A solar cell factory loads wafers into the graphite boats of its deposition furnaces. By hand this is slow and breaks wafers. The factory's machine builder needs a six-axis industrial robot arm, with its mounting plate and a vacuum tool that lifts 26 wafers at once from a boat, carries them to a transfer station and sets them into its slots.

The arm works all day among silicon dust and splinters. Its own cables must not hang where they can catch. The controller stands in a separate cabinet. The cell has one vacuum valve for each wafer, overhead, about 1.6 m above the machine frame and 1 m behind the arm. The tool must come off for cleaning and go back without being aligned again. It is a middle-priced product, and 800 are wanted a year.

The machine frame offers six M12 threads. Four lie on one line, 165 and 215 mm to each side of a centre. Two lie 370 mm ahead of that line, 10 and 60 mm left of the centre.

| Target | Value |
|---|---|
| Payload with tool | 15 kg, centred up to 140 mm ahead of the tool face |
| Reach, first axis to wrist centre | 1,420 mm |
| Speed | axes 1 to 3: 180°/s; 4 and 5: 330°/s; 6: 540°/s |
| Travel with the tool on | axis 1 ±150°, 4 ±170°, 5 ±100°, 6 ±300° |
| Repeatability | 0.1 mm |
| Wafers | 182 mm square, 12.5 mm pitch, each within 0.2 mm of its place along the row |
| Tool face | ISO 9409-1-50-4-M6 |
| Mass with plate and tool | 250 kg at most |
| Protection | wrist IP67, all other joints sealed against dust |

# The design

**What the wafers ask of the joints**

The worst static case is the arm stretched out level with 15 kg centred 140 mm ahead of the tool face. I split the reach into a 180 mm shoulder offset, a 580 mm upper arm, and a forearm 640 mm long that lies 160 mm above the elbow axis. That gives 180 + 580 + √(640² + 160²) = 1,420 mm. The tool face is 116 mm from the wrist centre.

I allow 22 kg for the upper arm, 28 for the elbow with its hose bracket, 11 for the forearm and 5 for the wrist. Then J2 holds (22 × 0.29 + 28 × 0.68 + 11 × 1.05 + 5 × 1.25 + 15 × 1.50) × 9.81, about 645 N m. J3 holds about 245 N m by the same sum. J5 holds 15 × 9.81 × 0.256 = 38 N m, and so does J4 when the wrist is bent square.

| Axis | Static need, N m | Rated / peak, N m | Drive |
|---|---|---|---|
| J1 | none | 490 / 1,200 | 2 kW, 113:1 |
| J2 | 645 | 784 / 1,900 | 2.5 kW, 121:1 |
| J3 | 245 | 330 / 950 | 1 kW, 121:1 |
| J4 | 38 | 51 / 127 | 400 W, 80:1 |
| J5 | 38 | 44 / 96 | 400 W, 80:1 |
| J6 | small, tool on axis | 18 / 44 | 150 W, 50:1 |

J1 carries no weight, only inertia. Stretched out that is about 115 kg m² with the rotor and centre gear, so 1,200 N m gives 10 rad/s² and full speed in about 0.3 s.

**Getting the cables past five joints**

This settles the layout. J1 can be hollow: its motor stands 84 mm off the axis and drives a centre gear (25 to 87 teeth) on a hollow cycloidal reducer, and the harness rises through a 34 mm sleeve. I could do the same at J2 and J3, but each would need an offset motor and another gear stage. Solid cycloidal reducers with the motor on the axis are simpler and shorter. The harness then has to go round. So the upper arm stands on one side only, and a hollow cast bridge leads the cables round its outside and into its hub on the joint's axis. A second bridge does this at the elbow. An upper arm forked round the turret would put a second wall in the way and add mass that J2 must lift.

From base to elbow the harness is held once on each link, so its twist spreads over 700, 850 and 785 mm of greased braid. At J1 that is 170° / 0.7 m, about 240° a metre. At J4 it passes an acetal sleeve of 16 mm bore and lies in a coil.

The 26 vacuum hoses make a 25 mm bundle, which does not fit that sleeve. The cell's valves are overhead, so I bring the hoses down in a hanging conduit to a bulkhead on the elbow, and hold them on every link after it, so each free length serves one joint.

**Castings and the loads through them**

At 800 a year, dies for parts this large would not pay, and weldments would need as much machining with worse cable rooms. I use cored sand castings with 1.2° of basic draft and 3 mm of stock on machined faces. Base and turret are ductile iron, since they are low and need stiffness. The castings that J2 lifts are A356 aluminium, with walls of about 7 mm in the upper arm.

Ten M12 screws on a 108 mm circle hold the upper arm to the J2 reducer. To carry 1,900 N m by friction at 0.15, each must pull 1,900 / (10 × 0.054 × 0.15) = 23 kN. Under a bare head that is about 210 MPa, above the 165 or so at which sand-cast A356-T6 yields. A 4 mm ring of 450 HB steel spreads it to 35 MPa on average, or about 105 with class 12.9 screws fully tightened to some 70 kN. The peak under the heads is still to be worked out. The hand opening in the upper arm has full round ends, 44 by 110 mm, because the arm twists with every move and square corners would start cracks.

**A wrist that fits between two cheeks**

J4 has a hollow strain wave reducer, and a 95 mm bore ball bearing in the elbow's nose shares the forearm's tilting load. J5's motor lies across the forearm with a belt to the left cheek. A housed reducer would be too long there, so I buy the bare gear set and make its housing, hub and cap. Eight M4 screws at 32.5 mm radius carry the drive: at 4.5 kN each, 8 × 4,500 × 0.15 × 0.0325 = 175 N m, against a peak of 96. The right-hand bearing locates the wrist and the left one floats. J6's motor drives its strain wave reducer without a belt.

Main seals are fluoroelastomer and run on hardened, ground stainless 420. The reducers' cases seat on O-rings, and fixed joints without one take liquid sealant. Cast covers have nitrile gaskets, and sheet lids closed-cell foam.

**Twenty-six wafers on pitch**

One slotted block would tie the pitch to a long milled part and make a broken blade expensive. I stack bought alumina blades, 2.5 mm thick, with 10 mm aluminium spacers on two tie rods. Blades and spacers are held to 0.005 mm, so thickness puts the outermost wafer off by at most 13 × 0.010 = 0.13 mm. Each blade has its own channel and hose. The finished comb sits on two dowels and comes off by four M6 screws, once its hoses are pulled from their push-in fittings.

**Building and servicing it**

The turret is built on the bench with the J1 reducer and lowered onto the base. J2, the upper arm, the ready-built elbow, the forearm and the wrist follow. Then come the bridges, and the harness is drawn through and clipped through the open lids. Every motor sits under a cover of its own, except J5's, which shares the forearm's side cover. Reamed holes on both sides of each joint take a two-pin gauge for setting zero. Three eye bolt threads take a sling until the hose bracket covers one of them. For any later lift the bracket must come off again, by its four M8 screws, or the finished arm can tip.

**Check against the brief**

- Payload: missed by the elbow housing, whose margin is 1.16 where it needs 1.5. The drives hold the load statically on every axis; J5 is closest, 38 of 44 N m before the wrist's own small share.
- Reach: met, 1,420 mm.
- Speed: to be tested. The drives are set for 200, 370 and 600°/s. Even at the brief's speeds every motor turns faster than the 3,000 rpm at which its rating holds: J2's at 180 / 6 × 121 = 3,630 rpm and J6's at 4,500. Before release, a full day's torque and heat must be worked out against the motors' curves and the reducers' life, and any drive that falls short changed.
- Travel: met by the joints, at ±170, ±195, ±135 and ±360°. With the tool on, the comb meets the forearm at about 118° of J5, so that axis gets a soft limit; ±100° remains. A larger stop at J1 may take up to 20° of its ±170° each way.
- Repeatability: to be tested.
- Wafer places: not shown yet. Stacking takes 0.13 of the 0.2 mm, and warming adds about 0.003 mm a kelvin at the row's ends. Heat, blade droop and the dowels' play must be added up, then tested.
- Tool face and frame threads: met, with four M6 on a 50 mm circle, and plate holes at ±165 and ±215 mm and, 370 mm ahead, at 10 and 60.
- Tool refit: two dowels place the comb, but their fit must be toleranced and refitting tested.
- Cables: met, the harness runs inside the castings. The vacuum hoses hang outside, so their sweep must be checked for places to catch.
- Mass: likely, but not shown. I budget 213 kg, and heavy turret and arm castings could bring it to about 226. The thicker elbow housing and larger stops must still be added.
- IP67 and dust sealing: to be tested.
- Volume: suits sand casting and machining centres. Price: not costed, which must be done before anyone calls it middle-priced.

Some weak spots stay open. J2's peak torque tilts the J1 reducer with an estimated 2,290 N m, above its allowable 1,764 though below its momentary 3,528, so the controller must limit J2's acceleration. It must also bar poses where the forearm meets the turret, from about 60° of J2 forward, and hold J3 to 75° back, or the hose conduit bends too tightly. At the ends of travel the harness flexes on about 29 mm at J1 and 26 at J4, where 34 is usual. The J6 hoses flex on 10 to 20 mm, where 26 is usual, and will wear first in jobs that work there. Both need wider bends, or a flex life from their makers that covers the work. Two misses weigh most: the end stops and the elbow housing. At J1 the rotor adds about 0.0008 × 113² = 10 kg m² to the arm's 100, and the centre gear 0.0045 × 32.5² = 5. Its buffer must stop ½ × 115 × 3.5² = 700 J, or the arm runs on and can hit someone. It has only 13 cm³ of polyurethane, and about 50 J in each is far more than that can take. So all the stops must be sized for full speed and load, from the buffer's stroke and force to the screw and casting behind it, then tested. The elbow housing has the least margin of the castings, an estimated 86 MPa against about 100, still to be tested. If it breaks, the forearm and tool fall, and 1.16 is too thin for a sand casting: its walls must be thickened until the estimate is below 67 MPa, a margin of 1.5, which gives J2 more to lift.

The model that follows still has the present end stops and elbow housing. Please don't release the arm until both are changed and have passed their tests, and the open points above are settled.

design.py (build123d, millimetres) builds the pieces and their assembly, and ends with product, the parts list, where each made piece names the folder of its shop programs. Its other words: bodies: what moves as one, the first standing still; joins: how the copies of a body hold; joints: a tree, each at 0 in the pose drawn; couples: gears, screws, belts and cables; order: each copy with the way it comes from, and how far; show: about six seconds of the product at work; stands: false if it is held, hung or bolted down; mounted: what a wall, door or bench holds; yearly: how many are made in a year; spec: the ratings, loads, sizes and flows of such a product; drives: what moves each axis; tools: tool points with their payload; harnesses: wires and cables with their ends, holds and runs, cut to length. Part 1 of 5:

FILE: design.py
"""Six-axis enclosed industrial arm, 15 kg at 1420 mm, on its mounting plate, with a suction comb for solar wafers.

Each link has its own frame: x forward, y to the robot's left, z up, with the upper arm upright and the forearm level.
A way such as "-Y" is the direction that a face looks, a level is its place along that axis, and points on it are
(y, z), (x, z) or (x, y). An outline is a list of circles (u, v, radius), anticlockwise, joined by their tangents;
a negative radius is a hollow corner.
"""

import math
from functools import cache
from typing import NamedTuple

from build123d import *


# ---------------------------------------------------------------- axes
SHOULDER = (180, 430)  # J2, ahead of J1 and above the mounting face
UPPER_ARM = 580
ELBOW_RISE = 160  # J4 above J3
FOREARM = 640
FLANGE = 116  # tool face from the wrist centre
PLATE_T = 20
POSE = (-74, 29, 12.5, -20, 46.5, 24)
RANGES = ((-170, 170), (-85, 150), (-180, 85), (-195, 195), (-135, 135), (-360, 360))
CENTRE, ARM_TOP, J4_AT = (0, 0), (0, UPPER_ARM), (0, ELBOW_RISE)

BASE = Pos(0, 0, PLATE_T)
TURRET = BASE * Rot(0, 0, POSE[0])
ARM = TURRET * Pos(SHOULDER[0], 0, SHOULDER[1]) * Rot(0, POSE[1], 0)
ELBOW = ARM * Pos(0, 0, UPPER_ARM) * Rot(0, POSE[2], 0)
FORE = ELBOW * Pos(FOREARM, 0, ELBOW_RISE) * Rot(POSE[3], 0, 0)
WRIST = FORE * Rot(0, POSE[4], 0)
SPINDLE = WRIST * Rot(POSE[5], 0, 0)
TOOL = SPINDLE * Pos(FLANGE, 0, 0)

# ---------------------------------------------------------------- shop standards
DRAFT = 1.2
SLOPE = math.tan(math.radians(DRAFT))
OVAL_POINTS = 24  # round a sculpted section
STOCK = 3  # on the machined faces of castings
LEAD_IN = 0.5
PLAY = 0.04  # off the diameter of a pilot
DOWEL_FLOAT = 1  # each way along its slot, for the second dowel of a pair
DIAMOND_LAND, DIAMOND_FLANK = 0.2, 30  # of a diamond pin: the width of its two lands in diameters, and the lean of its flats
DIAMOND_GRIP = 0.02  # its shank is p6, so that it can't turn in a reamed hole
GASKET_T, FOAM_T, GASKET_GAP = 1, 1.2, 0.8  # rubber under castings, closed-cell foam under sheet lids, and both as squeezed
CORD, CORD_STEP = 1.5, (2, 1.15)  # O-rings, and the width and depth of the step that they lie in
PITCH = {3: 0.5, 4: 0.7, 5: 0.8, 6: 1, 8: 1.25, 10: 1.5, 12: 1.75, 16: 2}
TAP_DRILL = {3: 2.5, 4: 3.3, 5: 4.2, 6: 5, 8: 6.8, 10: 8.5, 12: 10.2, 16: 14}
CLEARANCE = {3: 3.4, 4: 4.5, 5: 5.5, 6: 6.6, 8: 9, 10: 11, 12: 13.5, 16: 18}
COUNTERBORE = {3: 6.5, 4: 8, 5: 10, 6: 11, 8: 15, 10: 18, 12: 20, 16: 32}
CAP_HEAD = {3: (5.5, 2.5), 4: (7, 3), 5: (8.5, 4), 6: (10, 5), 8: (13, 6), 10: (16, 8), 12: (18, 10), 16: (24, 14)}  # ISO 4762: head, key
BUTTON_HEAD = {4: (7.6, 2.5), 6: (10.5, 4), 8: (14, 5)}  # ISO 7380
P_CLIP = {3: (1, 4, 7, 6), 4: (1.5, 6, 12, 8), 6: (2, 7.5, 12, 8)}  # by its screw: band, reach from the screw to the bundle, width, length of the screw


# ---------------------------------------------------------------- sketches and bodies
def sense(way):
    return -1 if way[0] == "-" else 1


def spot(way, level, at=CENTRE):
    u, v = at
    return Vector({"X": (level, u, v), "Y": (u, level, v), "Z": (u, v, level)}[way[-1]])


def toward(way):
    return spot(way, sense(way))


def plane(way, level):
    """The sketch plane at that level."""
    flat = {"X": Plane.YZ, "Y": Plane.XZ, "Z": Plane.XY}[way[-1]]
    return Plane(spot(way, level), flat.x_dir, flat.z_dir)


def stand(way, level, at=CENTRE, turn=0):
    """The place of a piece whose own z looks that way."""
    return Plane(spot(way, level, at), plane(way, 0).x_dir, toward(way)).location * Rot(0, 0, turn)


def point(frame, x=0, y=0, z=0):
    return [round(c, 4) for c in (frame * Pos(x, y, z)).position]


def heading(frame, x, y, z):
    return [round(c, 6) for c in ((frame * Pos(x, y, z)).position - frame.position).normalized()]


def polar(radius, angle, at=CENTRE):
    return at[0] + radius * math.cos(math.radians(angle)), at[1] + radius * math.sin(math.radians(angle))


def ring(pcd, count, at=CENTRE, steps=0.5):
    return [polar(pcd / 2, 360 * (k + steps) / count, at) for k in range(count)]


def grid(us, vs):
    return [(u, v) for u in us for v in vs]


def disc(d, at=CENTRE):
    return [(*at, d / 2)]


def oblong(u0, u1, v0, v1, r):
    return [(u0 + r, v0 + r, r), (u1 - r, v0 + r, r), (u1 - r, v1 - r, r), (u0 + r, v1 - r, r)]


def cornered(*corners):
    """The outline of a polygon whose corners (u, v, radius) are rounded."""
    circles = []
    for k, (u, v, r) in enumerate(corners):
        a, b = ((Vector(*p[:2]) - Vector(u, v)).normalized() for p in (corners[k - 1], corners[(k + 1) % len(corners)]))
        centre = Vector(u, v) + (a + b) * (r / abs(b.cross(a).Z))
        circles.append((centre.X, centre.Y, math.copysign(r, b.cross(a).Z)))
    return circles


def grown(circles, by):
    return [(u, v, r + by) for u, v, r in circles]


def outline(circles, way="Z", level=0):
    """The face inside an outline."""
    if len(circles) == 1:
        u, v, r = circles[0]
        return plane(way, level) * Face(Wire.make_circle(r, Plane((u, v, 0))))
    normals = []
    for (u0, v0, r0), (u1, v1, r1) in zip(circles, circles[1:] + circles[:1]):
        normals.append(math.degrees(math.atan2(v1 - v0, u1 - u0) - math.acos((r0 - r1) / math.hypot(u1 - u0, v1 - v0))))
    edges = []
    for k, (u, v, r) in enumerate(circles):
        arrive, leave, after = normals[k - 1], normals[k], circles[(k + 1) % len(circles)]
        sweep = (leave - arrive) % 360 - (360 if r < 0 else 0)
        if r:
            edges.append(Edge.make_three_point_arc(*(polar(r, arrive + sweep * f, (u, v)) for f in (0, 0.5, 1))))
        edges.append(Edge.make_line(polar(r, leave, (u, v)), polar(after[2], leave, after)))
    return plane(way, level) * Face(Wire(edges))


def rim(shape, way, level):
    """The edges that lie at that level."""
    return [e for e in shape.edges() if all(abs((e @ t).dot(spot(way, 1)) - level) < 1e-4 for t in (0, 0.3, 0.7))]


def pad(circles, way, start, end, parting=None, rounds=(0, 0), draft=DRAFT):
    """An outline drawn from start to end, with draft away from the parting if there is one, and rounded rims."""
    if parting is None:
        body = Solid.extrude(outline(circles, way, start), spot(way, end - start))
    else:
        widest = sorted((start, end, parting))[1]
        sections = [outline(grown(circles, -abs(level - widest) * math.tan(math.radians(draft))), way, level) for level in sorted({start, widest, end})]
        body = Solid.make_loft([s.outer_wire() for s in sections], ruled=True)
    for level, radius in zip((start, end), rounds):
        if radius:
            body = body.fillet(radius, rim(body, way, level))
    return body


def half_section(profile):
    """A face in XZ through (radius, z) or (radius, z, corner radius)."""
    face = Face(Wire.make_polygon([p[:2] for p in profile]))
    for r, z, corner in (p for p in profile if len(p) == 3):
        face = face.fillet_2d(corner, [face.vertices().sort_by_distance((r, z, 0))[0]])
    return Plane.XZ * face


def turned(profile, way="Z", at=CENTRE):
    return stand(way[-1], 0, at) * Solid.revolve(half_section(profile), 360, Axis.Z)


def rod(d, way, start, end, at=CENTRE):
    return pad(disc(d, at), way, start, end)


def barrel(d, start, end, at=CENTRE):
    """A cast barrel along y, with draft from y = 0."""
    return turned([(0, start), (d / 2 + start * SLOPE, start), (d / 2, 0), (d / 2 - end * SLOPE, end), (0, end)], "Y", at)


def ridged(y0, y1, v0, v1, r):
    """A rounded section across the parting y = 0, whose two sides lean away from it."""
    a, b = -(y0 + r) * SLOPE, (y1 - r) * SLOPE
    return [(y0 + r, v0 + r + a, r), (0, v0, 0), (y1 - r, v0 + r + b, r), (y1 - r, v1 - r - b, r), (0, v1, 0), (y0 + r, v1 - r - a, r)]


def ridged_plan(x0, x1, half, r):
    return [(x, y, radius) for y, x, radius in reversed(ridged(-half, half, x0, x1, r))]


def oval(way, level, us, vs, full):
    """A smooth section. us, vs: where it begins, is widest and ends; full: 2 for an ellipse, 4 for a cushion, behind and ahead of its widest line."""
    points = []
    for k in range(OVAL_POINTS):
        c, s = polar(1, 360 * k / OVAL_POINTS)
        n = full[c < 0]
        r = (abs(c) ** n + abs(s) ** n) ** (-1 / n)
        points.append(spot(way, level, [mid + r * abs(t) * ((low if t > 0 else high) - mid) for t, (low, mid, high) in ((c, us), (s, vs))]))
    return Face(Wire([Edge.make_spline(points, periodic=True, parameters=list(range(OVAL_POINTS + 1)))]))


def cushion(x, half, high, full):
    """A crowned section across the parting y = 0, whose two sides lean away from it."""
    turns = [polar(1, 360 * k / OVAL_POINTS) for k in range(OVAL_POINTS // 2 + 1)]
    unit = [(s / (r := (abs(c) ** full + abs(s) ** full) ** (1 / full)), c / r) for c, s in turns]
    sides = [[(x, side * half * a, side * b * (high - 2 * half * a * SLOPE)) for a, b in unit] for side in (1, -1)]
    return Face(Wire([Edge.make_spline(points, parameters=list(range(len(points)))) for points in sides]))


def between(way, start, end, half):
    """Trims a cast body to two levels, which it has at y = half, and gives these ends their draft."""
    ends, beyond = (start - half * SLOPE, end + half * SLOPE), (-900, 900)
    return pad(oblong(*(ends + beyond if way == "X" else beyond + ends), 5), "Y", -half - 5, half + 5, 0)


def blend(part, body, radius):
    """Joins a body to the part being built, with a fillet where they meet."""
    before = part.part
    add(body)
    fillet(new_edges(before, body, combined=part.part), radius)


# ---------------------------------------------------------------- machined features
class Flat(NamedTuple):
    """A milled face. land: how far in from its outline there is metal; walls: metal stands beside it."""

    name: str
    way: str
    level: float
    region: list
    land: float = 0
    walls: bool = False
    rise: float = 8

    def solids(self):
        return [pad(self.region, self.way, self.level, self.level + sense(self.way) * self.rise)]


class Seat(NamedTuple):
    """A bore from its mouth to its floor. cored: the diameter that is there before."""

    name: str
    way: str
    mouth: float
    floor: float
    d: float
    cored: float
    at: tuple = CENTRE
    lead: float = LEAD_IN

    def solids(self):
        r, depth = self.d / 2, abs(self.mouth - self.floor)
        mouth = [(r, -self.lead), (r + self.lead, 0)] if self.lead else [(r, 0)]
        return [stand(self.way, self.mouth, self.at) * turned([(0, -depth), (r, -depth), *mouth, (0, 0)])]

    def sealed(self):
        """The same bore behind a step for an O-ring."""
        step = self.mouth - sense(self.way) * CORD_STEP[1]
        return [self._replace(name=self.name + " O-ring step", floor=step, d=self.d + 2 * CORD_STEP[0], lead=0), self._replace(mouth=step, lead=0.3)]

    def o_ring(self):
        return stand(self.way, self.mouth - sense(self.way) * CORD_STEP[1] / 2, self.at) * make_o_ring(self.d)


class Spigot(NamedTuple):
    """A round pilot from its end to the shoulder, which is faced out to the diameter outer."""

    name: str
    way: str
    end: float
    shoulder: float
    d: float
    outer: float
    at: tuple = CENTRE

    def solids(self):
        r, depth = self.d / 2, abs(self.end - self.shoulder)
        return [stand(self.way, self.end, self.at) * turned([(r, -depth), (self.outer / 2, -depth), (self.outer / 2, 0), (r - 1, 0), (r, -1)])]


class Keyway(NamedTuple):
    """The round-ended pocket of a parallel key, from the shaft's surface to its floor."""

    name: str
    way: str
    top: float
    floor: float
    ends: list
    width: float

    @property
    def middle(self):
        return stand(self.way, self.floor, [sum(pair) / 2 for pair in zip(*self.ends)])

    def solids(self):
        return [pad([(*at, self.width / 2) for at in self.ends], self.way, self.floor, self.floor + sense(self.way) * self.width)]


class Slot(Keyway):
    """A round-ended slot that holds a dowel sideways only."""

    def solids(self):
        return [pad([(*at, self.width / 2) for at in self.ends], self.way, self.floor, self.top)]


class Holes(NamedTuple):
    """kind: drill (through), blind, flat (counterbore or spot face), ream or tap."""

    name: str
    way: str
    top: float
    depth: float
    d: float
    points: list
    kind: str = "drill"
    fine: float = 0

    @property
    def pitch(self):
        return self.fine or PITCH[self.d]

    @property
    def drilled(self):
        """Diameter and full depth of the drilling."""
        if self.kind == "tap":
            return self.d - self.fine if self.fine else TAP_DRILL[self.d], self.depth + 2 * self.pitch
        return (self.d - 0.2, self.depth + 1) if self.kind == "ream" else (self.d, self.depth)

    def solids(self, point_angle=140):
        d, depth = self.drilled
        tip = 0 if self.kind in ("drill", "flat") else d / 2 / math.tan(math.radians(point_angle / 2))
        wider = [(d / 2, -self.depth), (self.d / 2, -self.depth)] if d < self.d else []
        hole = turned([(0, -depth - tip), (d / 2, -depth), *wider, (self.d / 2, 0), (0, 0)])
        return [stand(self.way, self.top, p) * hole for p in self.points]

    def threads(self, place=Location()):
        """The threads, as seen from a piece that stands at that place."""
        mouths = [place.inverse() * stand(self.way, self.top, p) for p in self.points]
        return [{"male": False, "d": self.d, "pitch": self.pitch, "from": point(m), "to": point(m, 0, 0, -self.depth)} for m in mouths]


def machine(*features, place=Location()):
    """Cuts features from the part being built, which stands at that place among them."""
    for feature in features:
        add([place.inverse() * solid for solid in feature.solids()], mode=Mode.SUBTRACT)


class Screws(NamedTuple):
    """A pattern of screws whose heads look that way and bear at seat; their threads begin at face."""

    name: str
    way: str
    seat: float
    face: float
    points: list
    d: int
    length: int
    standard: str = "ISO4762"

    def tapped(self, depth=0):
        depth = depth or math.ceil(self.length - abs(self.seat - self.face) + 1.6 * PITCH[self.d])
        return Holes(self.name, self.way, self.face, depth, self.d, self.points, "tap")

    def clear(self, depth=0):
        return Holes(self.name, self.way, self.seat, depth or abs(self.seat - self.face), CLEARANCE[self.d], self.points)

    def sunk(self, depth, d=0):
        return Holes(self.name, self.way, self.seat + sense(self.way) * depth, depth, d or COUNTERBORE[self.d], self.points, "flat")

    def on(self, link):
        screw = (make_cap_screw if self.standard == "ISO4762" else make_button_screw)(self.d, self.length)
        return [link * stand(self.way, self.seat, p) * screw for p in self.points]

    @property
    def names(self):
        return copies(self.name, len(self.points))


class Dowels(NamedTuple):
    """Pins that stand out of a face which looks that way, by half their length unless proud says how far.
    pilot: the axis of a pilot that centres the joint; the pins then only index it, and are diamond pins with their flats toward that axis."""

    name: str
    way: str
    level: float
    points: list
    d: int
    length: int
    proud: float = 0
    pilot: tuple = ()

    @property
    def sunk(self):
        return self.length - (self.proud or self.length / 2)

    def holes(self):
        return Holes(self.name, self.way, self.level, self.sunk + 0.5, self.d, self.points, "ream")

    def mating(self):
        return self.holes()._replace(way=("+" if sense(self.way) < 0 else "-") + self.way[-1], depth=self.length - self.sunk + 0.5)

    def hole_and_slot(self, depth=0):
        """The mating piece takes the first of two pins in a hole, and the second in a slot that points at the first; depth: of a plate that both go through."""
        holes, (first, second) = self.mating(), self.points
        depth = depth or holes.depth
        angle = math.degrees(math.atan2(second[1] - first[1], second[0] - first[0]))
        ends = [polar(side * DOWEL_FLOAT, angle, second) for side in (-1, 1)]
        return [holes._replace(points=[first], depth=depth), Slot(self.name + " slot", holes.way, holes.top, holes.top - sense(holes.way) * depth, ends, self.d)]

    def on(self, link):
        level = self.level - sense(self.way) * self.sunk
        if not self.pilot:
            return [link * stand(self.way, level, p) * make_dowel(self.d, self.length) for p in self.points]
        feet = [Plane(spot(self.way, level, p), spot(self.way, 0, p) - spot(self.way, 0, self.pilot), toward(self.way)) for p in self.points]
        return [link * foot.location * make_diamond_pin(self.d, self.length, self.sunk) for foot in feet]

    @property
    def names(self):
        return copies(self.name, len(self.points))


class Hatch(NamedTuple):
    """An opening that is shut on a gasket: the face, the outline of its lid or cover, and the screws round it."""

    way: str
    level: float
    edge: list
    land: float
    screws: Screws
    at: tuple
    gasket_t: float

    @property
    def window(self):
        return grown(self.edge, -self.land)

    def own(self, circles):
        """Points or circles in the frame of the lid."""
        flip = 1 if self.way in ("+X", "-Y", "+Z") else -1
        return [(u - self.at[0], flip * (v - self.at[1]), *r) for u, v, *r in circles][::flip]

    def place(self, gap=GASKET_GAP):
        return stand(self.way, self.level + sense(self.way) * gap, self.at)

    @property
    def gasket(self):
        return self.place((GASKET_GAP - self.gasket_t) / 2)

    @property
    def ear(self):
        """The thickness under the screws' heads."""
        return round(abs(self.screws.seat - self.level) - GASKET_GAP, 3)


def hatch(name, way, level, edge, land, points, d, length, ear, at=CENTRE, sheet=False):
    standard, gasket_t = ("ISO7380", FOAM_T) if sheet else ("ISO4762", GASKET_T)
    return Hatch(way, level, edge, land, Screws(name + " screw", way, level + sense(way) * (GASKET_GAP + ear), level, points, d, length, standard), at, gasket_t)


class Footing(NamedTuple):
    """The face on which a cable bridge stands, metal to metal; its dowels hold the snout on the joint's axis."""

    level: float
    edge: list
    screws: Screws
    dowels: Dowels


def footing(name, level, edge, points, length, ear, pins):
    return Footing(level, edge, Screws(name + " screw", "-Y", level - ear, level, points, 6, length), Dowels(name + " dowel", "-Y", level, pins, 6, 12))


class Cup(NamedTuple):
    """A cast cover on a hatch."""

    hatch: Hatch
    height: float
    draft: float
    crown: float
    wall: float = 4


class Clip(NamedTuple):
    """A P-clip for a bundle of diameter d, or with no diameter an earth lug under its contact washer, screwed to a boss."""

    way: str
    level: float
    at: tuple
    turn: float
    d: float
    thread: int = 6

    @property
    def place(self):
        return stand(self.way, self.level, self.at, self.turn)

    @property
    def eye(self):
        band, reach, _, _ = P_CLIP[self.thread]
        return self.place * Pos(-reach - self.d / 2, 0, band + self.d / 2)

    @property
    def screw(self):
        band, _, _, length = P_CLIP[self.thread]
        name, grip, length = ("Clip screw", band, length) if self.d else ("Earth screw", LUG_T + CONTACT_WASHER[2], EARTH_SCREW_L)
        return Screws(name, self.way, self.level + sense(self.way) * grip, self.level, [self.at], self.thread, length)

    def boss(self, root):
        return rod(14, self.way, root, self.level + 2 * sense(self.way), self.at)

    def on(self, link):
        return link * self.place * make_p_clip(self.d, self.thread)

    def cuts(self):
        return [Holes("Clip boss", self.way, self.level + 3 * sense(self.way), 3, 15, [self.at], "flat"), self.screw.tapped()]


class Angle(NamedTuple):
    """A bracket with one bend: its foot lies along x and its upright along z, or leaning back from it. Holes are (distance from the heel, y, d)."""

    t: float
    bend: float
    foot: float
    upright: float
    width: float
    foot_holes: list
    upright_holes: list
    lean: float = 0

    @property
    def leaning(self):
        return Pos(self.t / 2, 0, self.t / 2) * Rot(0, -self.lean, 0) * Pos(-self.t / 2, 0, -self.t / 2)


def stepped(start, outside, inside, edge=LEAD_IN):
    """The half section of a turned piece from its steps (diameter, end), with the outer corners chamfered."""
    chains = []
    for steps in (outside, inside):
        levels = [start] + [end for _, end in steps]
        chains.append([(d / 2, z) for k, (d, _) in enumerate(steps) for z in levels[k : k + 2]])
    corners, profile = chains[0] + chains[1][::-1], []
    for k, here in enumerate(corners):
        a, b = ((Vector(p) - Vector(here)).normalized() for p in (corners[k - 1], corners[(k + 1) % len(corners)]))
        broken = b.cross(a).Z > 0 and here[0] > 0
        profile += [(here[0] + edge * way.X, here[1] + edge * way.Y) for way in (a, b)] if broken else [here]
    return profile


def copies(piece, count):
    return [f"{piece}-{k + 1}" for k in range(count)]


def port(way, level, points, passage, seat=15):
    """Spot-faced and tapped ports for grease plugs."""
    return [
        Holes("Plug seat", way, level + sense(way) * 4, 4, seat, points, "flat"),
        Holes("Grease port", way, level, 10, 10, points, "tap", 1),
        Holes("Grease passage", way, level, passage, 6.8, points, "blind"),
    ]


# ---------------------------------------------------------------- bought drives
class Motor(NamedTuple):
    square: float
    pilot: float
    pcd: float
    screw: int
    flange: float
    length: float
    shaft: float
    reach: float  # of the shaft from the flange
    key: float
    end_thread: int

    @property
    def bolts(self):
        return ring(self.pcd, 4)

    def bolts_at(self, at):
        return ring(self.pcd, 4, at)

    @property
    def key_top(self):
        return self.shaft / 2 + {3: 1.2, 5: 2.1, 6: 2.6}[self.key]

    @property
    def steps(self):
        """Where the stator and the brake end."""
        return -round(0.62 * self.length), -round(0.83 * self.length)

    @property
    def plugs(self):
        return {40: ("Micro-Fit 2x3", "JST GH 7"), 60: ("Mini-Fit 2x3", "JST GH 7")}.get(self.square, ("Mega-Fit 2x2", "JST PH 7", "Micro-Fit 2"))

    @property
    def sockets(self):
        """The mouths of the power and the encoder socket, and on the large motors of the brake's; the smallest has them at its back."""
        if self.square < 60:
            return [stand("-Z", -self.length, (0, y)) for y in (-6, 6)]
        return [stand("+X", round(0.3 * self.square) + 6, (y, 9.5 - self.length)) for y in ((-12.5, 11, -1.5) if self.square > 60 else (-10, 10))]


class Reducer(NamedTuple):
    od: float
    body: float
    flange: float
    depth: float  # of the case behind the flange
    top: float  # of the case
    out_d: float
    out_z: float
    floor: float  # where the output begins
    shaft: float
    mesh: float  # where the input gear ends, or the wave generator begins

    @property
    def cycloidal(self):
        return self.floor == -self.depth

    @property
    def race(self):
        """The section of the main bearings."""
        return round(0.4 * (self.body - self.out_d))

    @property
    def bearings(self):
        return [self.top - 2 - self.race] + [2 - self.depth] * self.cycloidal


PLUG_SIZE = {"Mega-Fit 2x2": (13.1, 13.4, 11), "Micro-Fit 2": (4.3, 7.3, 6), "Mini-Fit 2x3": (14.2, 10, 9), "Micro-Fit 2x3": (10.3, 7.3, 6), "JST PH 7": (16.2, 4.9, 4.5), "JST GH 7": (10.4, 4.6, 4.5)}
SHAFT_SHOULDER, MOTOR_PILOT_H, RUNNING_GAP = 8, 4, 0.5
MOTOR_130 = Motor(130, 110, 145, 8, 14, 152, 19, 55, 6, 8)
MOTOR_130_LONG = MOTOR_130._replace(length=172)
MOTOR_80 = Motor(80, 70, 90, 6, 8, 135, 19, 35, 6, 6)
MOTOR_60 = Motor(60, 50, 70, 5, 7, 116, 14, 20.5, 5, 6)
MOTOR_40 = Motor(40, 30, 46, 3, 5, 96, 8, 25, 3, 3)
J1_UNIT = Reducer(222, 182, 22, 20, 50, 150, 60, -20, 60, 30)
J2_UNIT = Reducer(189, 160, 20, 26, 26, 140, 44, -26, 34, 10)
J3_UNIT = Reducer(159, 134, 18, 22, 24, 114, 40, -22, 32, 6)
J4_UNIT = Reducer(115, 90, 9, 27, 17, 70, 25, 2, 35, -19)
J6_UNIT = Reducer(79, 60, 8, 20, 22, 48, 34, 8, 16, -10)
# J5 is a bare long-cup strain wave gear set of size 20, as a housed unit is longer than the cheek is thick.
SPLINE_D, SPLINE_W, SPLINE_PCD = 70, 7.5, 62  # circular spline
CUP_D, CUP_DEPTH, CUP_WALL = 50.8, 21.3, 0.8  # flexspline; its depth counts from the circular spline's seat to the face of its boss
CUP_BOSS_D, CUP_BOSS_T, CUP_BORE, CUP_PCD = 32, 5, 16, 24
BEARING = (60, 78, 10)  # 6812
BEARING_SEAT = BEARING[1] - 0.02  # N7
RING_PLAY = 0.02  # G7 in a seat, g6 on a journal: one ring of a bearing is pressed on the bench, and the other slides home by hand
SLIDING_SEAT, SLIDING_JOURNAL = BEARING[1] + RING_PLAY, BEARING[0] - RING_PLAY
PILOT_BEARING, INPUT_BEARING = (6, 13, 5), (17, 26, 5)  # 686 and 6803-2RS, at the ends of the J5 wave generator
GEAR_MODULE, PINION_TEETH, GEAR_TEETH, BACKLASH = 1.5, 25, 87, 0.08
BELT_PITCH, BELT_W, SMALL_TEETH, LARGE_TEETH = 3, 9, 30, 48
BELT_LAND, BELT_BACK, BELT_TOOTH = 0.38, 0.8, [(-0.95, 0), (-0.45, 1.1), (0.45, 1.1), (0.95, 0)]
PULLEY_W, PULLEY_FLANGE, SMALL_HUB, LARGE_HUB, WASHER_T = 12.7, 1.2, 5, 8, 1.6
BUFFER_D, STOP_SCREW = 40, (16, 30)  # a stop is a cap screw, tight on its boss, with a buffer stretched over its knurled head
LUG_T, EARTH_SCREW_L = 1, 10
CONTACT_WASHER, LOCK_WASHER, ROD_WASHER = (6.1, 12.2, 1.2), (4.1, 7.6, 0.9), (6.4, 14, 1.5)  # spring washers, drawn as they are pressed flat
BRACKET_T, BRACKET_W, BRACKET_FOOT, BRACKET_H, BRACKET_HOLES, BRACKET_TIE = 2, 22, 44, 58, (23, 36), 48

# ---------------------------------------------------------------- base and J1
PLATE = oblong(-150, 350, -250, 250, 4)
PLATE_HOLES = [*grid((-50,), (-215, -165, 165, 215)), *grid((320,), (10, 60))]  # three pairs of frame bolts
PLATE_JACKS, JACK_D = [(x - 25, y) for x, y in PLATE_HOLES], 12
DRUM_D, DRUM_TOP, FOOT, FOOT_T = 280, 205, 146, 17
BOX_HALF, BOX_LOW, BOX_TOP = 100, 26, 192
BASE_PLUGS, BASE_PLUG_Y = [(-78, 150), (78, 150)], -133
PLUG_HOLLOW_D, PLUG_FLOOR_T = 20, 12  # the plugs' bosses are hollow behind their threads
J1_DRAIN, J1_DRAIN_Y = (0, 80), DRUM_D / 2 + 2  # at the floor of the grease room
J1_BUFFER, J1_BUFFER_Z = (-166, 0), 189
EYE_BOLT, EYE_COLLAR = (12, 22), 32  # threads for DIN 580 eye bolts: two in the base and one in the elbow take a three-leg sling
BASE_EYES = grid((-190,), (-62, 62))
DECK, J1_SEAT = 64, 142  # underside of the base's deck, face of the turret's spigot
J1_OUT = J1_SEAT - J1_UNIT.out_z
J1_SEAL, J1_TRACK_W = (230, 260, 15), 18
J1_SLEEVE_D, J1_SLEEVE_TOP, SLEEVE_SEAL = 42, 226, (40, 50, 4)
J1_VENT, J1_VENT_Y, J1_VENT_POCKET = (0, 218), DRUM_D / 2 + 1, 66  # from the roof of the gear room to the outside
GEAR_Z, GEAR_W, GEAR_BEARING_Z, GEAR_SEAL_Z, J1_MOTOR_Z = 174, 20, 197, 213, 228
J1_INPUT_D = 92
J1_MOTOR_AT = (-GEAR_MODULE * (PINION_TEETH + GEAR_TEETH) / 2, 0)
PINION_L, PINION_W, PINION_WASHER_T = 48, 26, 4
HUB_SEAL = (60, 72, 4)
SOCKET_AT, SOCKET_SIZE, SOCKET_CUTOUT, SOCKET_H, HOOD_H = (-42, 106), (43, 93), (35, 82), 29, 70  # size 16 B heavy-duty connector
GLANDS = [(0, -18), (0, 18)]
AIR_PORTS = [(-5, 152), (20, 152), (45, 152)]  # stoppered until the arm is purged with air
BAR_AT, BAR_SIDE, BAR_L, BAR_WAYS, BAR_PITCH, BAR_BORE = (60, 105), 8, 100, 12, 6.5, 4.5  # the earth bar behind the connector plate
BAR_STUDS, STUD_L = grid((0,), (-45, 45)), 20
BOARD_SIZE, BOARD_T, BOARD_HOLES, STANDOFF_D, STANDOFF_H = (62, 100), 1.6, grid((-26, 26), (-45, 45)), 4.2, 8
CELL_ROWS, CELL_PEG, CELL_PEG_D = (8, -10, -28), (23.25, -6), 2.6  # three AA holders with two pegs each
LID_T, PANEL_T = 2, 4

ANCHOR_BOLTS = Screws("Anchor bolt", "+Z", FOOT_T - 1, 0, grid((-120, 120), (-120, 120)), 16, 35)
BASE_DOWELS = Dowels("Base dowel", "+Z", 0, [(-120, -85), (120, 85)], 10, PLATE_T + 10, proud=10)
J1_DOWEL = Dowels("J1 dowel", "+Z", J1_OUT, [(57.5, 0)], 8, 16, pilot=CENTRE)
J1_OUT_BOLTS = Screws("J1 output screw", "-Z", DECK, J1_OUT, ring(115, 8), 12, 35)
J1_CASE_BOLTS = Screws("J1 case screw", "-Z", J1_SEAT - J1_UNIT.flange, J1_SEAT, ring(202, 8), 10, 40)
SLEEVE_BOLTS = Screws("Sleeve screw", "-Z", DECK - 5, DECK, ring(57, 4), 4, 12)
GEAR_BOLTS = Screws("Gear screw", "+Z", GEAR_Z + 14, GEAR_Z + 2, ring(78, 6), 5, 20)
J1_MOTOR_BOLTS = Screws("J1 motor screw", "+Z", J1_MOTOR_Z + MOTOR_130.flange, J1_MOTOR_Z, MOTOR_130.bolts_at(J1_MOTOR_AT), 8, 25)
PINION_BOLT = Screws("Pinion screw", "-Z", J1_MOTOR_Z - SHAFT_SHOULDER - PINION_L - PINION_WASHER_T, J1_MOTOR_Z - MOTOR_130.reach, [J1_MOTOR_AT], 8, 20, "ISO7380")
J1_BUFFER_BOLT = Screws("J1 buffer screw", "+Z", J1_BUFFER_Z, J1_BUFFER_Z, [J1_BUFFER], *STOP_SCREW)
BONDING_BOLT = Screws("Bonding screw", "-Y", 1 - BOX_HALF, 1 - BOX_HALF, [(-221, 39)], 5, 8)  # for the earth strap of the cell
FLOOR_LID = hatch("Floor lid", "-Z", 8, disc(234), 13, ring(221, 8), 4, 10, LID_T, sheet=True)
PANEL = hatch("Connector plate", "-X", -230, oblong(-88, 88, 38, 180, 16), 12, [*grid((-62, 0, 62), (44, 174)), *grid((-82, 82), (109,))], 4, 10, PANEL_T, (0, 109), sheet=True)
BATTERY_LID = hatch("Battery lid", "-Y", -103, oblong(-210, -120, 41, 169, 15), 12, grid((-192, -138), (47, 163)), 4, 10, LID_T, (-165, 105), sheet=True)
PANEL_X = PANEL.screws.seat
SOCKET_BOLTS = Screws("Socket screw", "-X", PANEL_X - 4, PANEL_X, grid((SOCKET_AT[0] - 16, SOCKET_AT[0] + 16), (SOCKET_AT[1] - 51.5, SOCKET_AT[1] + 51.5)), 4, 8)
BOARD_Y = BATTERY_LID.screws.seat + STANDOFF_H
BOARD_BOLTS = Screws("Board screw", "+Y", BOARD_Y + BOARD_T, BOARD_Y, [(BATTERY_LID.at[0] + u, BATTERY_LID.at[1] + v) for u, v in BOARD_HOLES], 3, 5)

# ---------------------------------------------------------------- turret and J2
SKIRT_Z, SPINE_HALF, BARREL_D, BARREL_END = 207, 80, 210, -82
SPINE = cornered((-163, 204, 20), (88, 204, 20), (88, 316, 20), (-163, 316, 20))  # the house of the J1 motor
NECK_ROWS = [  # z; x of the back, the widest line and the front; half width; fullness of the front
    (195, -136, 0, 136, 136, 2), (222, -135, 0, 135, 135, 2), (249, -130, 2, 136, 130, 2.05), (274, -116, 14, 145, 117, 2.3),
    (296, -66, 45, 167, 97, 2.8), (316, 26, 104, 204, 82, 3.4), (338, 63, 145, 236, 78, 4), (362, 68, 160, 252, 78, 4),
    (392, 72, 160, 250, 78, 4), (430, 80, 160, 240, 76, 4),
]
NECK_ROOM = [  # the same inside
    (195, -124, 0, 124, 124, 2), (220, -123, 0, 124, 124, 2), (246, -119, 2, 125, 120, 2.05), (269, -107, 13, 133, 109, 2.3),
    (292, -50, 42, 149, 88, 2.8), (314, 48, 104, 181, 72, 3.4), (338, 78, 142, 220, 69, 4), (362, 82, 158, 240, 69, 4),
    (392, 86, 160, 240, 69, 4), (430, 92, 160, 230, 67, 4),
]
J2_SEAT, J2_MOTOR_Y, J2_SEAL = -40, 40, (175, 195, 10)
J2_OUT = J2_SEAT - J2_UNIT.out_z
J2_PORTS = [Pos(SHOULDER[0], 4, SHOULDER[1]) * Rot(0, lean, 0) * Pos(0, 0, BARREL_D / 2) for lean in (-20, 128)]  # fill and drain, through the barrel's wall
TAPER_PORT, TAPER_PLUG_L = Holes("Grease port", "+Z", 0, 14, 10, [CENTRE], "tap", 1), 8
STOP_BLOCK, STOP_HALF, STOP_TOOTH, TOOTH_HALF = oblong(100, 182, 208, 280, 6), 36, oblong(143, 180, 195, 220, 3), 8  # the tooth meets the buffer just past the range
J1_BRACKET = stand("+Z", J1_MOTOR_Z, (4, 12), 90)
J1_BRACKET_BOLTS = Screws("J1 bracket screw", "+Z", J1_MOTOR_Z + BRACKET_T, J1_MOTOR_Z, [(4, 12 + s) for s in BRACKET_HOLES], 4, 8)
J2_CASE_BOLTS = Screws("J2 case screw", "-Y", J2_SEAT - J2_UNIT.flange, J2_SEAT, ring(175, 12, SHOULDER), 8, 35)
J2_MOTOR_BOLTS = Screws("J2 motor screw", "+Y", J2_MOTOR_Y + MOTOR_130.flange, J2_MOTOR_Y, MOTOR_130.bolts_at(SHOULDER), 8, 25)
J2_INPUT_BOLT = Screws("J2 input screw", "-Y", J2_SEAT - J2_UNIT.mesh, J2_MOTOR_Y - MOTOR_130.reach, [SHOULDER], 8, 50)
J1_HATCH = hatch("J1 cover", "+Z", 326, oblong(-167, 41, -86, 86, 28), 15, [*grid((-153.5, 27.5), (-72.5, 72.5)), *grid((-93, -33), (-78.5, 78.5))], 5, 16, 7, J1_MOTOR_AT)
J2_HATCH = hatch("J2 cover", "+Y", 87, disc(205, SHOULDER), 15, ring(190, 4, SHOULDER), 5, 16, 7, SHOULDER)
J1_COVER, J2_COVER = Cup(J1_HATCH, 60, 5, 14), Cup(J2_HATCH, 140, 2.5, 24)

SHOULDER_KIDNEY = [(98, 318, 44), (68, 425, 150), (182, 429, 57), (42, 436, -80)]
SHOULDER_LEG = cornered((-110, 247, 12), (70, 247, 160), (190, 345, 12), (110, 385, 12), (45, 322, 60), (-110, 322, 12))
SHOULDER_PLAN = cornered((-88, -240, 14), (40, -271, 120), (220, -271, 8), (220, -208, 8), (38, -206, 16), (35.5, -100, 8), (-85, -100, 8))
SHOULDER_FLOOR, SHOULDER_PARTING = -203, -225
SHOULDER_PORT = footing("Shoulder bridge", -136, oblong(-85, 36, 249, 320, 18), grid((-62, 13), (258, 311)), 110, 98, grid((-77, 28), (284.5,)))  # dowels
SHOULDER_CABLE_PORT, PAD_WALL, PAD_FLANGE = oblong(-50, 20, 268, 301, 11), 12, 20  # the turret's pad for the bridge is hollow


def round_lid(kidney, places):
    return [polar(abs(kidney[k][2] - 9), angle, kidney[k]) for k, angle in places]


SHOULDER_LID = hatch("Shoulder lid", "-Y", -274, grown(SHOULDER_KIDNEY, -3), 12, round_lid(SHOULDER_KIDNEY, ((0, 150), (0, -70), (1, -35), (2, -5), (2, 97), (3, -25))), 4, 10, LID_T, SHOULDER, sheet=True)

# ---------------------------------------------------------------- upper arm
ARM_SIDE = [(0, 0, 106), (204, 455, -150), (*ARM_TOP, 84), (-240, 235, -200)]
ARM_OUTER, ARM_TOP_OUTER, ARM_INNER, ARM_PARTING, ARM_WALL = -194, -166, -102, -135, 7
ARM_BOW = cornered((ARM_OUTER, -160, 10), (-60, -160, 10), (-60, 720, 10), (ARM_TOP_OUTER, 720, 10), (ARM_TOP_OUTER, 500, 45), (ARM_OUTER, 448, 45))
ARM_PADS, PAD_PITCH, PAD_Y = [(8, 166), (-3, 418)], 58, -200
ARM_PLUG, ARM_PLUG_X = (-111, UPPER_ARM), 81
J2_BUFFER, J2_BUFFER_Y, J2_BUFFER_ROOT = (55, 118), -86, -130
J2_BUFFER_BOSS = [(*J2_BUFFER, 23), (30, 68, 42)]  # webbed to the hub
J3_STOPS, J3_STOP_ROOT = [[(56, 458, 16), (24, 446, 20)], [(-74, 487, 12), (-46, 473, 18)]], -114  # the buffer meets each a degree past the range
J3_SEAT, J3_MOTOR_Y, J3_SEAL = -60, 12, (145, 165, 10)
J3_OUT = J3_SEAT - J3_UNIT.out_z
TRACK_W, TRACK_WALL = 14, 4  # hardened rings for the main seals to run on
SHOULDER_HUB, ELBOW_HUB, HUB_COVER_T, HUB_COVER_H = (180, 146), (136, 106), 3, 8  # the hub covers: outside, pilot
J2_WEB, J3_WEB, THRUST_T = J2_OUT - 23, J3_OUT - 18, 4  # hard steel rings spread the load of the screws' heads over the hubs' webs
J2_OUT_BOLTS = Screws("J2 output screw", "-Y", J2_WEB - THRUST_T, J2_OUT, ring(108, 10, steps=0), 12, 45)
J3_OUT_BOLTS = Screws("J3 output screw", "-Y", J3_WEB - THRUST_T, J3_OUT, ring(84, 8, ARM_TOP), 10, 40)
THRUST_RINGS = [(J2_OUT_BOLTS, CENTRE, 132, 84), (J3_OUT_BOLTS, ARM_TOP, 103, 62)]  # outside, bore
J2_DOWEL = Dowels("J2 dowel", "+Y", J2_OUT, [(0, -54)], 8, 16, pilot=CENTRE)
J3_DOWEL = Dowels("J3 dowel", "+Y", J3_OUT, [(0, UPPER_ARM + 42)], 8, 16, pilot=ARM_TOP)
GREASE_CAP, GREASE_CAPS = (28, 4), [(J2_WEB - 2, CENTRE), (J3_WEB - 2, ARM_TOP)]
J2_BUFFER_BOLT = Screws("J2 buffer screw", "+Y", J2_BUFFER_Y, J2_BUFFER_Y, [J2_BUFFER], *STOP_SCREW)
ARM_LID = hatch("Arm lid", "+Y", ARM_INNER + 1, oblong(-24, 54, 225, 365, 16), 12, grid((-18, 48), (241, 295, 349)), 4, 10, LID_T, (15, 295), sheet=True)  # over the harness clip
ARM_WINDOW_AT, ARM_WINDOW_W, ARM_WINDOW_L = (18, ARM_LID.at[1]), 44, 110  # the opening under it has round ends, as the arm twists and bends here with every move

ARM_WINDOW = [(*polar((ARM_WINDOW_L - ARM_WINDOW_W) / 2, angle, ARM_WINDOW_AT), ARM_WINDOW_W / 2) for angle in (-90, 90)]
SHOULDER_HUB_BOLTS = Screws("Shoulder hub screw", "-Y", ARM_OUTER, ARM_OUTER + HUB_COVER_T, ring(166, 6), 4, 10, "ISO7380")
ELBOW_HUB_BOLTS = Screws("Elbow hub screw", "-Y", ARM_TOP_OUTER, ARM_TOP_OUTER + HUB_COVER_T, ring(123, 6, ARM_TOP), 4, 10, "ISO7380")

# ---------------------------------------------------------------- elbow, J3 and J4
ELBOW_D, ELBOW_END, NOSE_X, WEB_HALF = 180, -98, 240, 62
NOSE_ROWS = [(40, -77, 101, 90, 243, 38), (95, -76, 100, 89, 243, 39), (150, -73, 91, 88, 241, 44), (200, -69, 75, 90, 234, 58), (250, -65.5, 65.5, 94.5, 225.5, 64.5)]  # x, y, y, z, z, corner
WEB = cornered((56, -60, 27), (200, 108, 27), (200, 190, 27), (56, 190, 27))
J3_BUFFER, J3_BUFFER_Y = (104, 76), -76
J3_PORT = stand("-X", -ELBOW_D / 2, (-20, 0))
ELBOW_PAD_Z = 256
J4_SEAT, J4_LEDGE, J4_SEAL, J4_CENTRES, J4_BELT_TEETH = 187, 122, (95, 120, 8), 53.3, 75
NOSE_BEARING = (95, 120, 13)  # 6819: shares the forearm's tilting moment with the reducer's own bearing
NOSE_BEARING_X = NOSE_X - J4_SEAL[2] - NOSE_BEARING[2]
J4_MOTOR_AT = (J4_CENTRES, ELBOW_RISE)
J4_INPUT_X, J4_INPUT_D, J4_JOURNAL, J4_BORE = J4_SEAT - J4_UNIT.depth - 6, 49, 32, 29
SLIDE_T, SLIDE_SIZE, SLIDE_HOLES = 5, (62, 86), grid((-16, 16), (-37, 37))
J4_MOTOR_X = J4_LEDGE - SLIDE_T
J4_BRACKET = stand("-X", J4_LEDGE, (-42, 175), -90)
J4_BRACKET_BOLTS = Screws("J4 bracket screw", "-X", J4_LEDGE - BRACKET_T, J4_LEDGE, [(-42, 175 + s) for s in BRACKET_HOLES], 4, 8)
LEAD_HEEL, LEAD_HOLES, LEAD_L, LEAD_W, LEAD_LEAN, LEAD_TIE = 186, (14, 27), 80, 18, 20, 72  # the lead-in bracket holds the harness on the J4 axis
LEAD_PLACE = stand("-X", J4_LEDGE, (0, LEAD_HEEL), -90)
LEAD_BOLTS = Screws("Lead-in screw", "-X", J4_LEDGE - BRACKET_T, J4_LEDGE, [(0, LEAD_HEEL + s) for s in LEAD_HOLES], 4, 8)
J4_KEY_L, J4_KEY_W, J4_KEY_DEPTH = 16, 4, 2.5  # DIN 6885, as large as the hollow shaft's wall takes
J4_KEYWAY = Keyway("Keyway", "-Y", -J4_JOURNAL / 2, J4_KEY_DEPTH - J4_JOURNAL / 2, [(J4_LEDGE + x, ELBOW_RISE) for x in (J4_KEY_W, J4_KEY_L)], J4_KEY_W)
J3_CASE_BOLTS = Screws("J3 case screw", "-Y", J3_SEAT - J3_UNIT.flange, J3_SEAT, ring(147, 12), 6, 30)
J3_MOTOR_BOLTS = Screws("J3 motor screw", "+Y", J3_MOTOR_Y + MOTOR_80.flange, J3_MOTOR_Y, MOTOR_80.bolts, 6, 20)
J3_INPUT_BOLT = Screws("J3 input screw", "-Y", J3_SEAT - J3_UNIT.mesh, J3_MOTOR_Y - MOTOR_80.reach, [CENTRE], 6, 55)
J3_BUFFER_BOLT = Screws("J3 buffer screw", "-Y", J3_BUFFER_Y, J3_BUFFER_Y, [J3_BUFFER], *STOP_SCREW)
J4_CASE_BOLTS = Screws("J4 case screw", "+X", J4_SEAT + J4_UNIT.flange, J4_SEAT, ring(102, 12, J4_AT), 4, 16)
J4_INPUT_BOLTS = Screws("J4 input screw", "-X", J4_INPUT_X - 6, J4_INPUT_X, ring(43, 6, J4_AT), 3, 10)
J4_MOTOR_BOLTS = Screws("J4 motor screw", "-X", J4_MOTOR_X - MOTOR_60.flange, J4_MOTOR_X, MOTOR_60.bolts_at(J4_MOTOR_AT), 5, 12)
J4_SLIDE_BOLTS = Screws("J4 plate screw", "-X", J4_MOTOR_X, J4_LEDGE, [(J4_CENTRES + u, ELBOW_RISE + v) for u, v in SLIDE_HOLES], 4, 12)
J4_PULLEY_BOLT = Screws("J4 pulley screw", "+X", J4_MOTOR_X + SHAFT_SHOULDER + PULLEY_W + WASHER_T, J4_MOTOR_X + MOTOR_60.reach, [J4_MOTOR_AT], 6, 12, "ISO7380")
J3_HATCH = hatch("J3 cover", "+Y", 102, disc(175), 12, ring(163, 6), 4, 16, 7)
J4_HATCH = hatch("J4 cover", "-X", 50, oblong(-76, 100, 92, 241, 38), 12, [(-70, 166), (12, 235), *grid((-60.6, 84.6), (107.4, 225.6))], 4, 16, 7, J4_AT)
J3_COVER, J4_COVER = Cup(J3_HATCH, 76, 2.5, 24), Cup(J4_HATCH, 58, 7, 20)

ELBOW_KIDNEY = [(0, 0, 52), (154, 15, -100), (104, 152, 36), (143, -2, 180)]
ELBOW_FLOOR, ELBOW_PARTING, ELBOW_LEG_AT, ELBOW_LEG_BORE, ELBOW_FLUTE = -199, -210, (124, 163), 54, 70
ELBOW_PORT = footing("Elbow bridge", -78, oblong(79, 170, 118, 211, 26), [(93, 197), (155, 195), (155, 133)], 20, 10, [(94, 132), (125, 199)])  # dowels
LEG_ROWS = [  # y, x, x, z, z, corner
    (-212, 69, 139, 117, 187, 34), (-185, 74, 143, 119, 189, 34), (-158, 78, 148, 121, 192, 33), (-131, 80, 154, 122, 198, 32), (-104, 81, 162, 121, 204, 28), (-76, 79, 170, 118, 211, 26),
]
ELBOW_LID = hatch("Elbow lid", "-Y", -243, grown(ELBOW_KIDNEY, -3), 12, round_lid(ELBOW_KIDNEY, ((0, 180), (0, -40), (1, 155), (1, 125), (2, -10), (2, 100), (3, 132), (3, 152))), 4, 10, LID_T, sheet=True)

# ---------------------------------------------------------------- forearm, J5 and J6
FORE_HALF, FORE_R, FORK_HALF, FORK_DEPTH, CHEEK, COVER_X = 81, 64, 45, 128, 60, -300
FORE_ROOT = NOSE_X + 1 - FOREARM
FORE_ROWS = [  # x, half width, half height, fullness
    (-408, 64.5, 65, 2), (-381, 66.5, 65, 2.15), (-354, 72.5, 64.5, 2.7), (-327, 78.5, 64, 3.6), (COVER_X, FORE_HALF, FORE_R, 4.2),
]
FORE_ROOM = [(-370, 58, 56, 2.2), (-340, 67, 57, 3), (COVER_X - 9, 71, 57, 3.8)]  # the same inside, round the coil of the harness
J4_OUT = J4_SEAT + J4_UNIT.out_z - FOREARM
HUB_BACK, HUB_WEB, HUB_FRONT, HUB_BORE = J4_OUT - 6, J4_OUT + 14, FORE_ROOT + 5, 66
J4_SLEEVE_D, J4_SLEEVE_BORE, J4_SLEEVE_L, J4_SLEEVE_FLANGE = 21, 16, 116, (44, 7)
J5_SEAT, J5_LEDGE, J5_SEAL, J5_CENTRES, J5_BELT_TEETH = 54.5, 47, (70, 80, 5), 180, 150
J5_HUB_D, J5_HUB_Y, J5_HUB_T, J5_HUB_SPIGOT = 75, 21, 6, 3  # the steel hub between the flexspline and the wrist, just clear of the J6 motor
WRIST_LEDGE_Y, WRIST_LEDGE_Z = 5, 22  # the ledges above and below that motor, which the hub is screwed to
J5_HOUSING_D, J5_FLANGE_D, J5_BACK, J5_BEARING_Y = 74, 90, J5_SEAT + 4, 28
J5_OUT = J5_HUB_Y + J5_HUB_T
SPLINE_Y = J5_OUT + CUP_DEPTH
J5_CAP_Y, J5_CAP_RIM, J5_CAP_BOSS = SPLINE_Y + SPLINE_W, 2, 30
PILOT_BEARING_Y, INPUT_BEARING_Y = J5_OUT + J5_HUB_SPIGOT - PILOT_BEARING[2], J5_CAP_Y - 2.5
# The right-hand bearing locates the wrist both ways, between the trunnion's flange and its seal track and under a keeper
TRUNNION_Y, TRUNNION_L, TRUNNION_BORE, TRUNNION_SEAL, KEEPER_T = -CHEEK - 3, 25, 36, (65, 75, 4), 2
LINER_L, LINER_BORE, LINER_FLANGE, LINER_GRIP = 31, 30, (62, 1.5), 0.1  # the J6 leads glide on its flange and turn in its bore
J5_MOTOR_AT = (-J5_CENTRES, 0)
DRIVER_PORT = 66  # in the back of the fork, for the J4 output screws
COVER_BOSSES, COVER_BOSS_H = grid((-110, -67), (-38, 38)), 0.5
WRIST_D, WRIST_HALF, TRUNNION_PILOT = 112, 44, 44
J6_SEAT, J6_SEAL, COLLAR_D, COLLAR_L = 66, (63, 80, 9), 87, 38
J6_OUT, J6_MOTOR_X = J6_SEAT + J6_UNIT.out_z, J6_SEAT - J6_UNIT.depth
HUB_BOLTS = Screws("Forearm hub screw", "-X", HUB_BACK + 6, HUB_FRONT, ring(82, 8), 5, 45)
J4_OUT_BOLTS = Screws("J4 output screw", "+X", HUB_WEB, J4_OUT, ring(54, 8), 5, 20)
J4_SLEEVE_BOLTS = Screws("J4 sleeve screw", "+X", HUB_WEB + 3.5, HUB_WEB, ring(35, 4), 3, 10)
J5_CASE_BOLTS = Screws("J5 case screw", "+Y", J5_BACK, J5_SEAT, ring(83, 12, steps=0), 3, 10)  # both runs of the belt pass between their heads
SPLINE_BOLTS = Screws("J5 spline screw", "+Y", J5_CAP_Y + J5_CAP_RIM, SPLINE_Y, ring(SPLINE_PCD, 12), 3, 14)
CUP_BOLTS = Screws("J5 cup screw", "+Y", J5_OUT + CUP_BOSS_T, J5_OUT, ring(CUP_PCD, 8), 5, 10)
J5_OUT_R = 32.5
J5_OUT_BOLTS = Screws("J5 output screw", "+Y", J5_OUT - 4, J5_HUB_Y, [polar(J5_OUT_R, side * angle) for side in (1, -1) for angle in (54, 72, 108, 126)], 4, 12)
KEEPER_BOLTS = Screws("Keeper screw", "-Y", -CHEEK - KEEPER_T, -CHEEK, [polar(46, angle) for angle in (125, 160, 200, 235)], 4, 10, "ISO7380")
J5_MOTOR_BOLTS = Screws("J5 motor screw", "-Y", J5_LEDGE - MOTOR_60.flange, J5_LEDGE, MOTOR_60.bolts_at(J5_MOTOR_AT), 5, 12)
J5_SLIDE_BOLTS = Screws("J5 plate screw", "+Y", J5_LEDGE + SLIDE_T, J5_LEDGE, [(u - J5_CENTRES, v) for u, v in SLIDE_HOLES], 4, 12)
TRUNNION_BOLTS = Screws("Trunnion screw", "-Y", -CHEEK, -WRIST_HALF, ring(52, 4), 3, 25)
J6_CASE_BOLTS = Screws("J6 case screw", "+X", J6_SEAT + 21, J6_SEAT, ring(71, 8), 4, 30)
J6_MOTOR_BOLTS = Screws("J6 motor screw", "-X", J6_MOTOR_X - MOTOR_40.flange, J6_MOTOR_X, MOTOR_40.bolts, 3, 10)
J6_INPUT_BOLT = Screws("J6 input screw", "+X", J6_SEAT + J6_UNIT.floor - RUNNING_GAP, J6_MOTOR_X + MOTOR_40.reach, [CENTRE], MOTOR_40.end_thread, 8)
J6_CAP, FLANGE_SKIRT = (12, 4), 7  # the cap shuts the driver's way to that screw, and the skirt is the track of the J6 seal
FLANGE_BOLTS = Screws("Flange screw", "+X", J6_OUT + 6, J6_OUT, ring(22, 6), 4, 12)
J5_PULLEY_BOLTS = Screws("J5 pulley screw", "+Y", J5_LEDGE + SHAFT_SHOULDER + PULLEY_W + WASHER_T, J5_LEDGE + MOTOR_60.reach, [J5_MOTOR_AT, CENTRE], 6, 12, "ISO7380")
J4_DOWEL = Dowels("J4 dowel", "-X", J4_OUT, [(27, 0)], 5, 10, pilot=CENTRE)
J5_DOWELS = Dowels("J5 dowel", "+Y", J5_HUB_Y, ring(2 * J5_OUT_R, 2), 5, 12, proud=5, pilot=CENTRE)
J6_DOWEL = Dowels("J6 dowel", "-X", J6_OUT, [(0, 19)], 4, 8, pilot=CENTRE)
COVER_POINTS = [*grid((-280, -205, -130, -50), (-50.5, 50.5)), *(polar(50.5, a) for a in (-70, 0, 70))]
LEFT_HATCH, RIGHT_HATCH = (hatch(side + " cover", way, sense(way) * CHEEK, [(-285, -42, 14), (0, 0, 56), (-285, 42, 14)], 11, COVER_POINTS, 4, 12, 5) for side, way in (("Left", "+Y"), ("Right", "-Y")))
WRIST_HATCH = hatch("Wrist cap", "-X", J6_MOTOR_X - MOTOR_40.length, [(-11, 0, 32), (11, 0, 32)], 9, [(37.5, 0), (0, 27), (-37.5, 0), (0, -27)], 3, 10, 4)
WRIST_WINDOW = oblong(-28, 23, -23, 23, 8)
WRIST_CAP = Cup(WRIST_HATCH, 22, 8, 17, 3.5)  # low enough to stay between the cheeks

# ---------------------------------------------------------------- comb and hose bracket
TOOL_PCD, TOOL_RECESS, TOOL_SPIGOT, DOWEL_AT = 50, 31.5, 63, (25, 0)  # ISO 9409-1-50-4-M6
ADAPTER_D, ADAPTER_T, NECK_D = 78, 11, 36  # the neck is the drum on which the hoses wind as J6 turns
FRAME_TOP, FRAME_LOW, FRAME_HALF = 60, 84, 56
CARRIER_TOP, CARRIER_SIZE = 48, (60, 164)  # the adapter plate: the finished comb is screwed to its ends from above, clear of the wrist
BLADES, BLADE_PITCH, BLADE_T, SPACER_H = 26, 12.5, 2.5, 46
COMB_HALF, SPACER_T = BLADES * BLADE_PITCH / 2, BLADE_PITCH - BLADE_T
SLOTS = [k * BLADE_PITCH - COMB_HALF for k in range(BLADES)]
VACUUM_Y, VACUUM_DEPTH, SPACER_BOLT_YS, SPACER_SINK = -46, 22, (-35.5, 48), 5
VACUUM_PORTS = [(VACUUM_Y, z + SPACER_T / 2) for z in SLOTS]
CHANNEL_W, CHANNEL_FORK = 5, 70  # inside a blade
BLADE_O_RING = 5  # round each blade's port
TIE_RODS, ROD_L, END_T = [(14, -28), (32, 28)], 356, 6  # from the top of the spacers
PACK_END = COMB_HALF + END_T
WAFER, WAFER_T, WAFER_X = 182, 0.2, FRAME_LOW + SPACER_H + 2
TOOL_DOWEL = Dowels("Tool dowel", "+X", 0, [DOWEL_AT], 6, 12)
ADAPTER_BOLTS = Screws("Adapter screw", "+X", ADAPTER_T - 6, 0, ring(TOOL_PCD, 4), 6, 12)
NECK_TURN = 60  # the screws and dowels lie clear of the tie holes
NECK_BOLTS = Screws("Neck screw", "+X", FRAME_TOP - 7, CARRIER_TOP, [polar(11.5, NECK_TURN + 90 * k) for k in range(4)], 6, 20)
ADAPTER_DOWELS = Dowels("Adapter dowel", "+X", CARRIER_TOP, [polar(side * 12.5, NECK_TURN + 45) for side in (1, -1)], 4, 12)
STRAND_D, STRANDS = 17.3, {"front": (38.5, 190), "rear": (34, 295)}  # thirteen hoses each, and where they are tied along and round the neck
TIE_PLACES = {half: Pos(x, 0, 0) * Rot(90 + turn, 0, 0) for half, (x, turn) in STRANDS.items()}
TIE_HOLES = Holes("Tie hole", "+Z", NECK_D / 2, NECK_D, 4, grid((-4, 4), (0,)))  # for the tie that holds a strand there
FRAME_BOLT_ZS = (-72, 72)
FRAME_BOLTS = Screws("Frame screw", "-X", CARRIER_TOP + 6, FRAME_TOP, grid((-22, 22), FRAME_BOLT_ZS), 6, 20)
FRAME_DOWELS = Dowels("Frame dowel", "-X", FRAME_TOP, grid((0,), FRAME_BOLT_ZS), 6, 12)
# The tie rods alone clamp the pack, through spring washers. A dowel in its middle spacer places it, and both its ends are free.
PACK_DOWEL = Dowels("Pack dowel", "+X", FRAME_LOW, [(5, VACUUM_PORTS[BLADES // 2][1])], 4, 12)
SPACER_POINTS = [(y, z) for y, every in zip(SPACER_BOLT_YS, (1, 5)) for _, z in VACUUM_PORTS[::every]]
SPACER_BOLTS = Screws("Spacer screw", "+X", FRAME_LOW + SPACER_H - SPACER_SINK, FRAME_LOW, SPACER_POINTS, 4, 50)  # squeeze the vacuum gasket, sunk clear of the wafers
POINTER_BOLTS = Screws("Pointer screw", "-Y", -FRAME_HALF, -FRAME_HALF, grid((8, 26), (END_T / 2,)), 3, 4)  # in the back plate's edge, for the pointer with which the comb is taught
HOSE_T, HOSE_BEND, RISER_X, RISER_TOP, RISER_HALF, HOSE_FOOT = 6, 8, 200, 355, 66, 105
BULKHEAD_T, BULKHEAD_HALF, BULKHEAD_TOP = 10, 49, 474
STAY_L, STAY_HALF, STAY_TOP, STAY_LEG = 225, 28, 364, 76
BULKHEAD_X = RISER_X - HOSE_T
STAY_X = BULKHEAD_X - BULKHEAD_T
UNION_THREAD, UNION_ROWS, UNION_PITCH, UNION_LOW = 8, (3, 5, 5, 5, 5, 3), 14, 390  # room for a socket on each hexagon
UNIONS = [(UNION_PITCH * (k - (count - 1) / 2), UNION_LOW + UNION_PITCH * row) for row, count in enumerate(UNION_ROWS) for k in range(count)]
CONDUIT_D, CONDUIT_BORE, CLAMP_X, CLAMP_RISE = 60, 45, 10, 42
HOSE_FOOT_BOLTS = Screws("Hose bracket screw", "+Z", ELBOW_PAD_Z + HOSE_T, ELBOW_PAD_Z, grid((114, 162), (-38, 38)), 8, 16)
STAY_BOLTS = Screws("Stay screw", "-X", STAY_X - HOSE_T, BULKHEAD_X, grid((-15, 15), (298, 332)), 6, 22)
CLAMP_BOLTS = Screws("Conduit clamp screw", "-Z", STAY_TOP - HOSE_T, STAY_TOP, grid((CLAMP_X,), (-20, 20)), 6, 16)
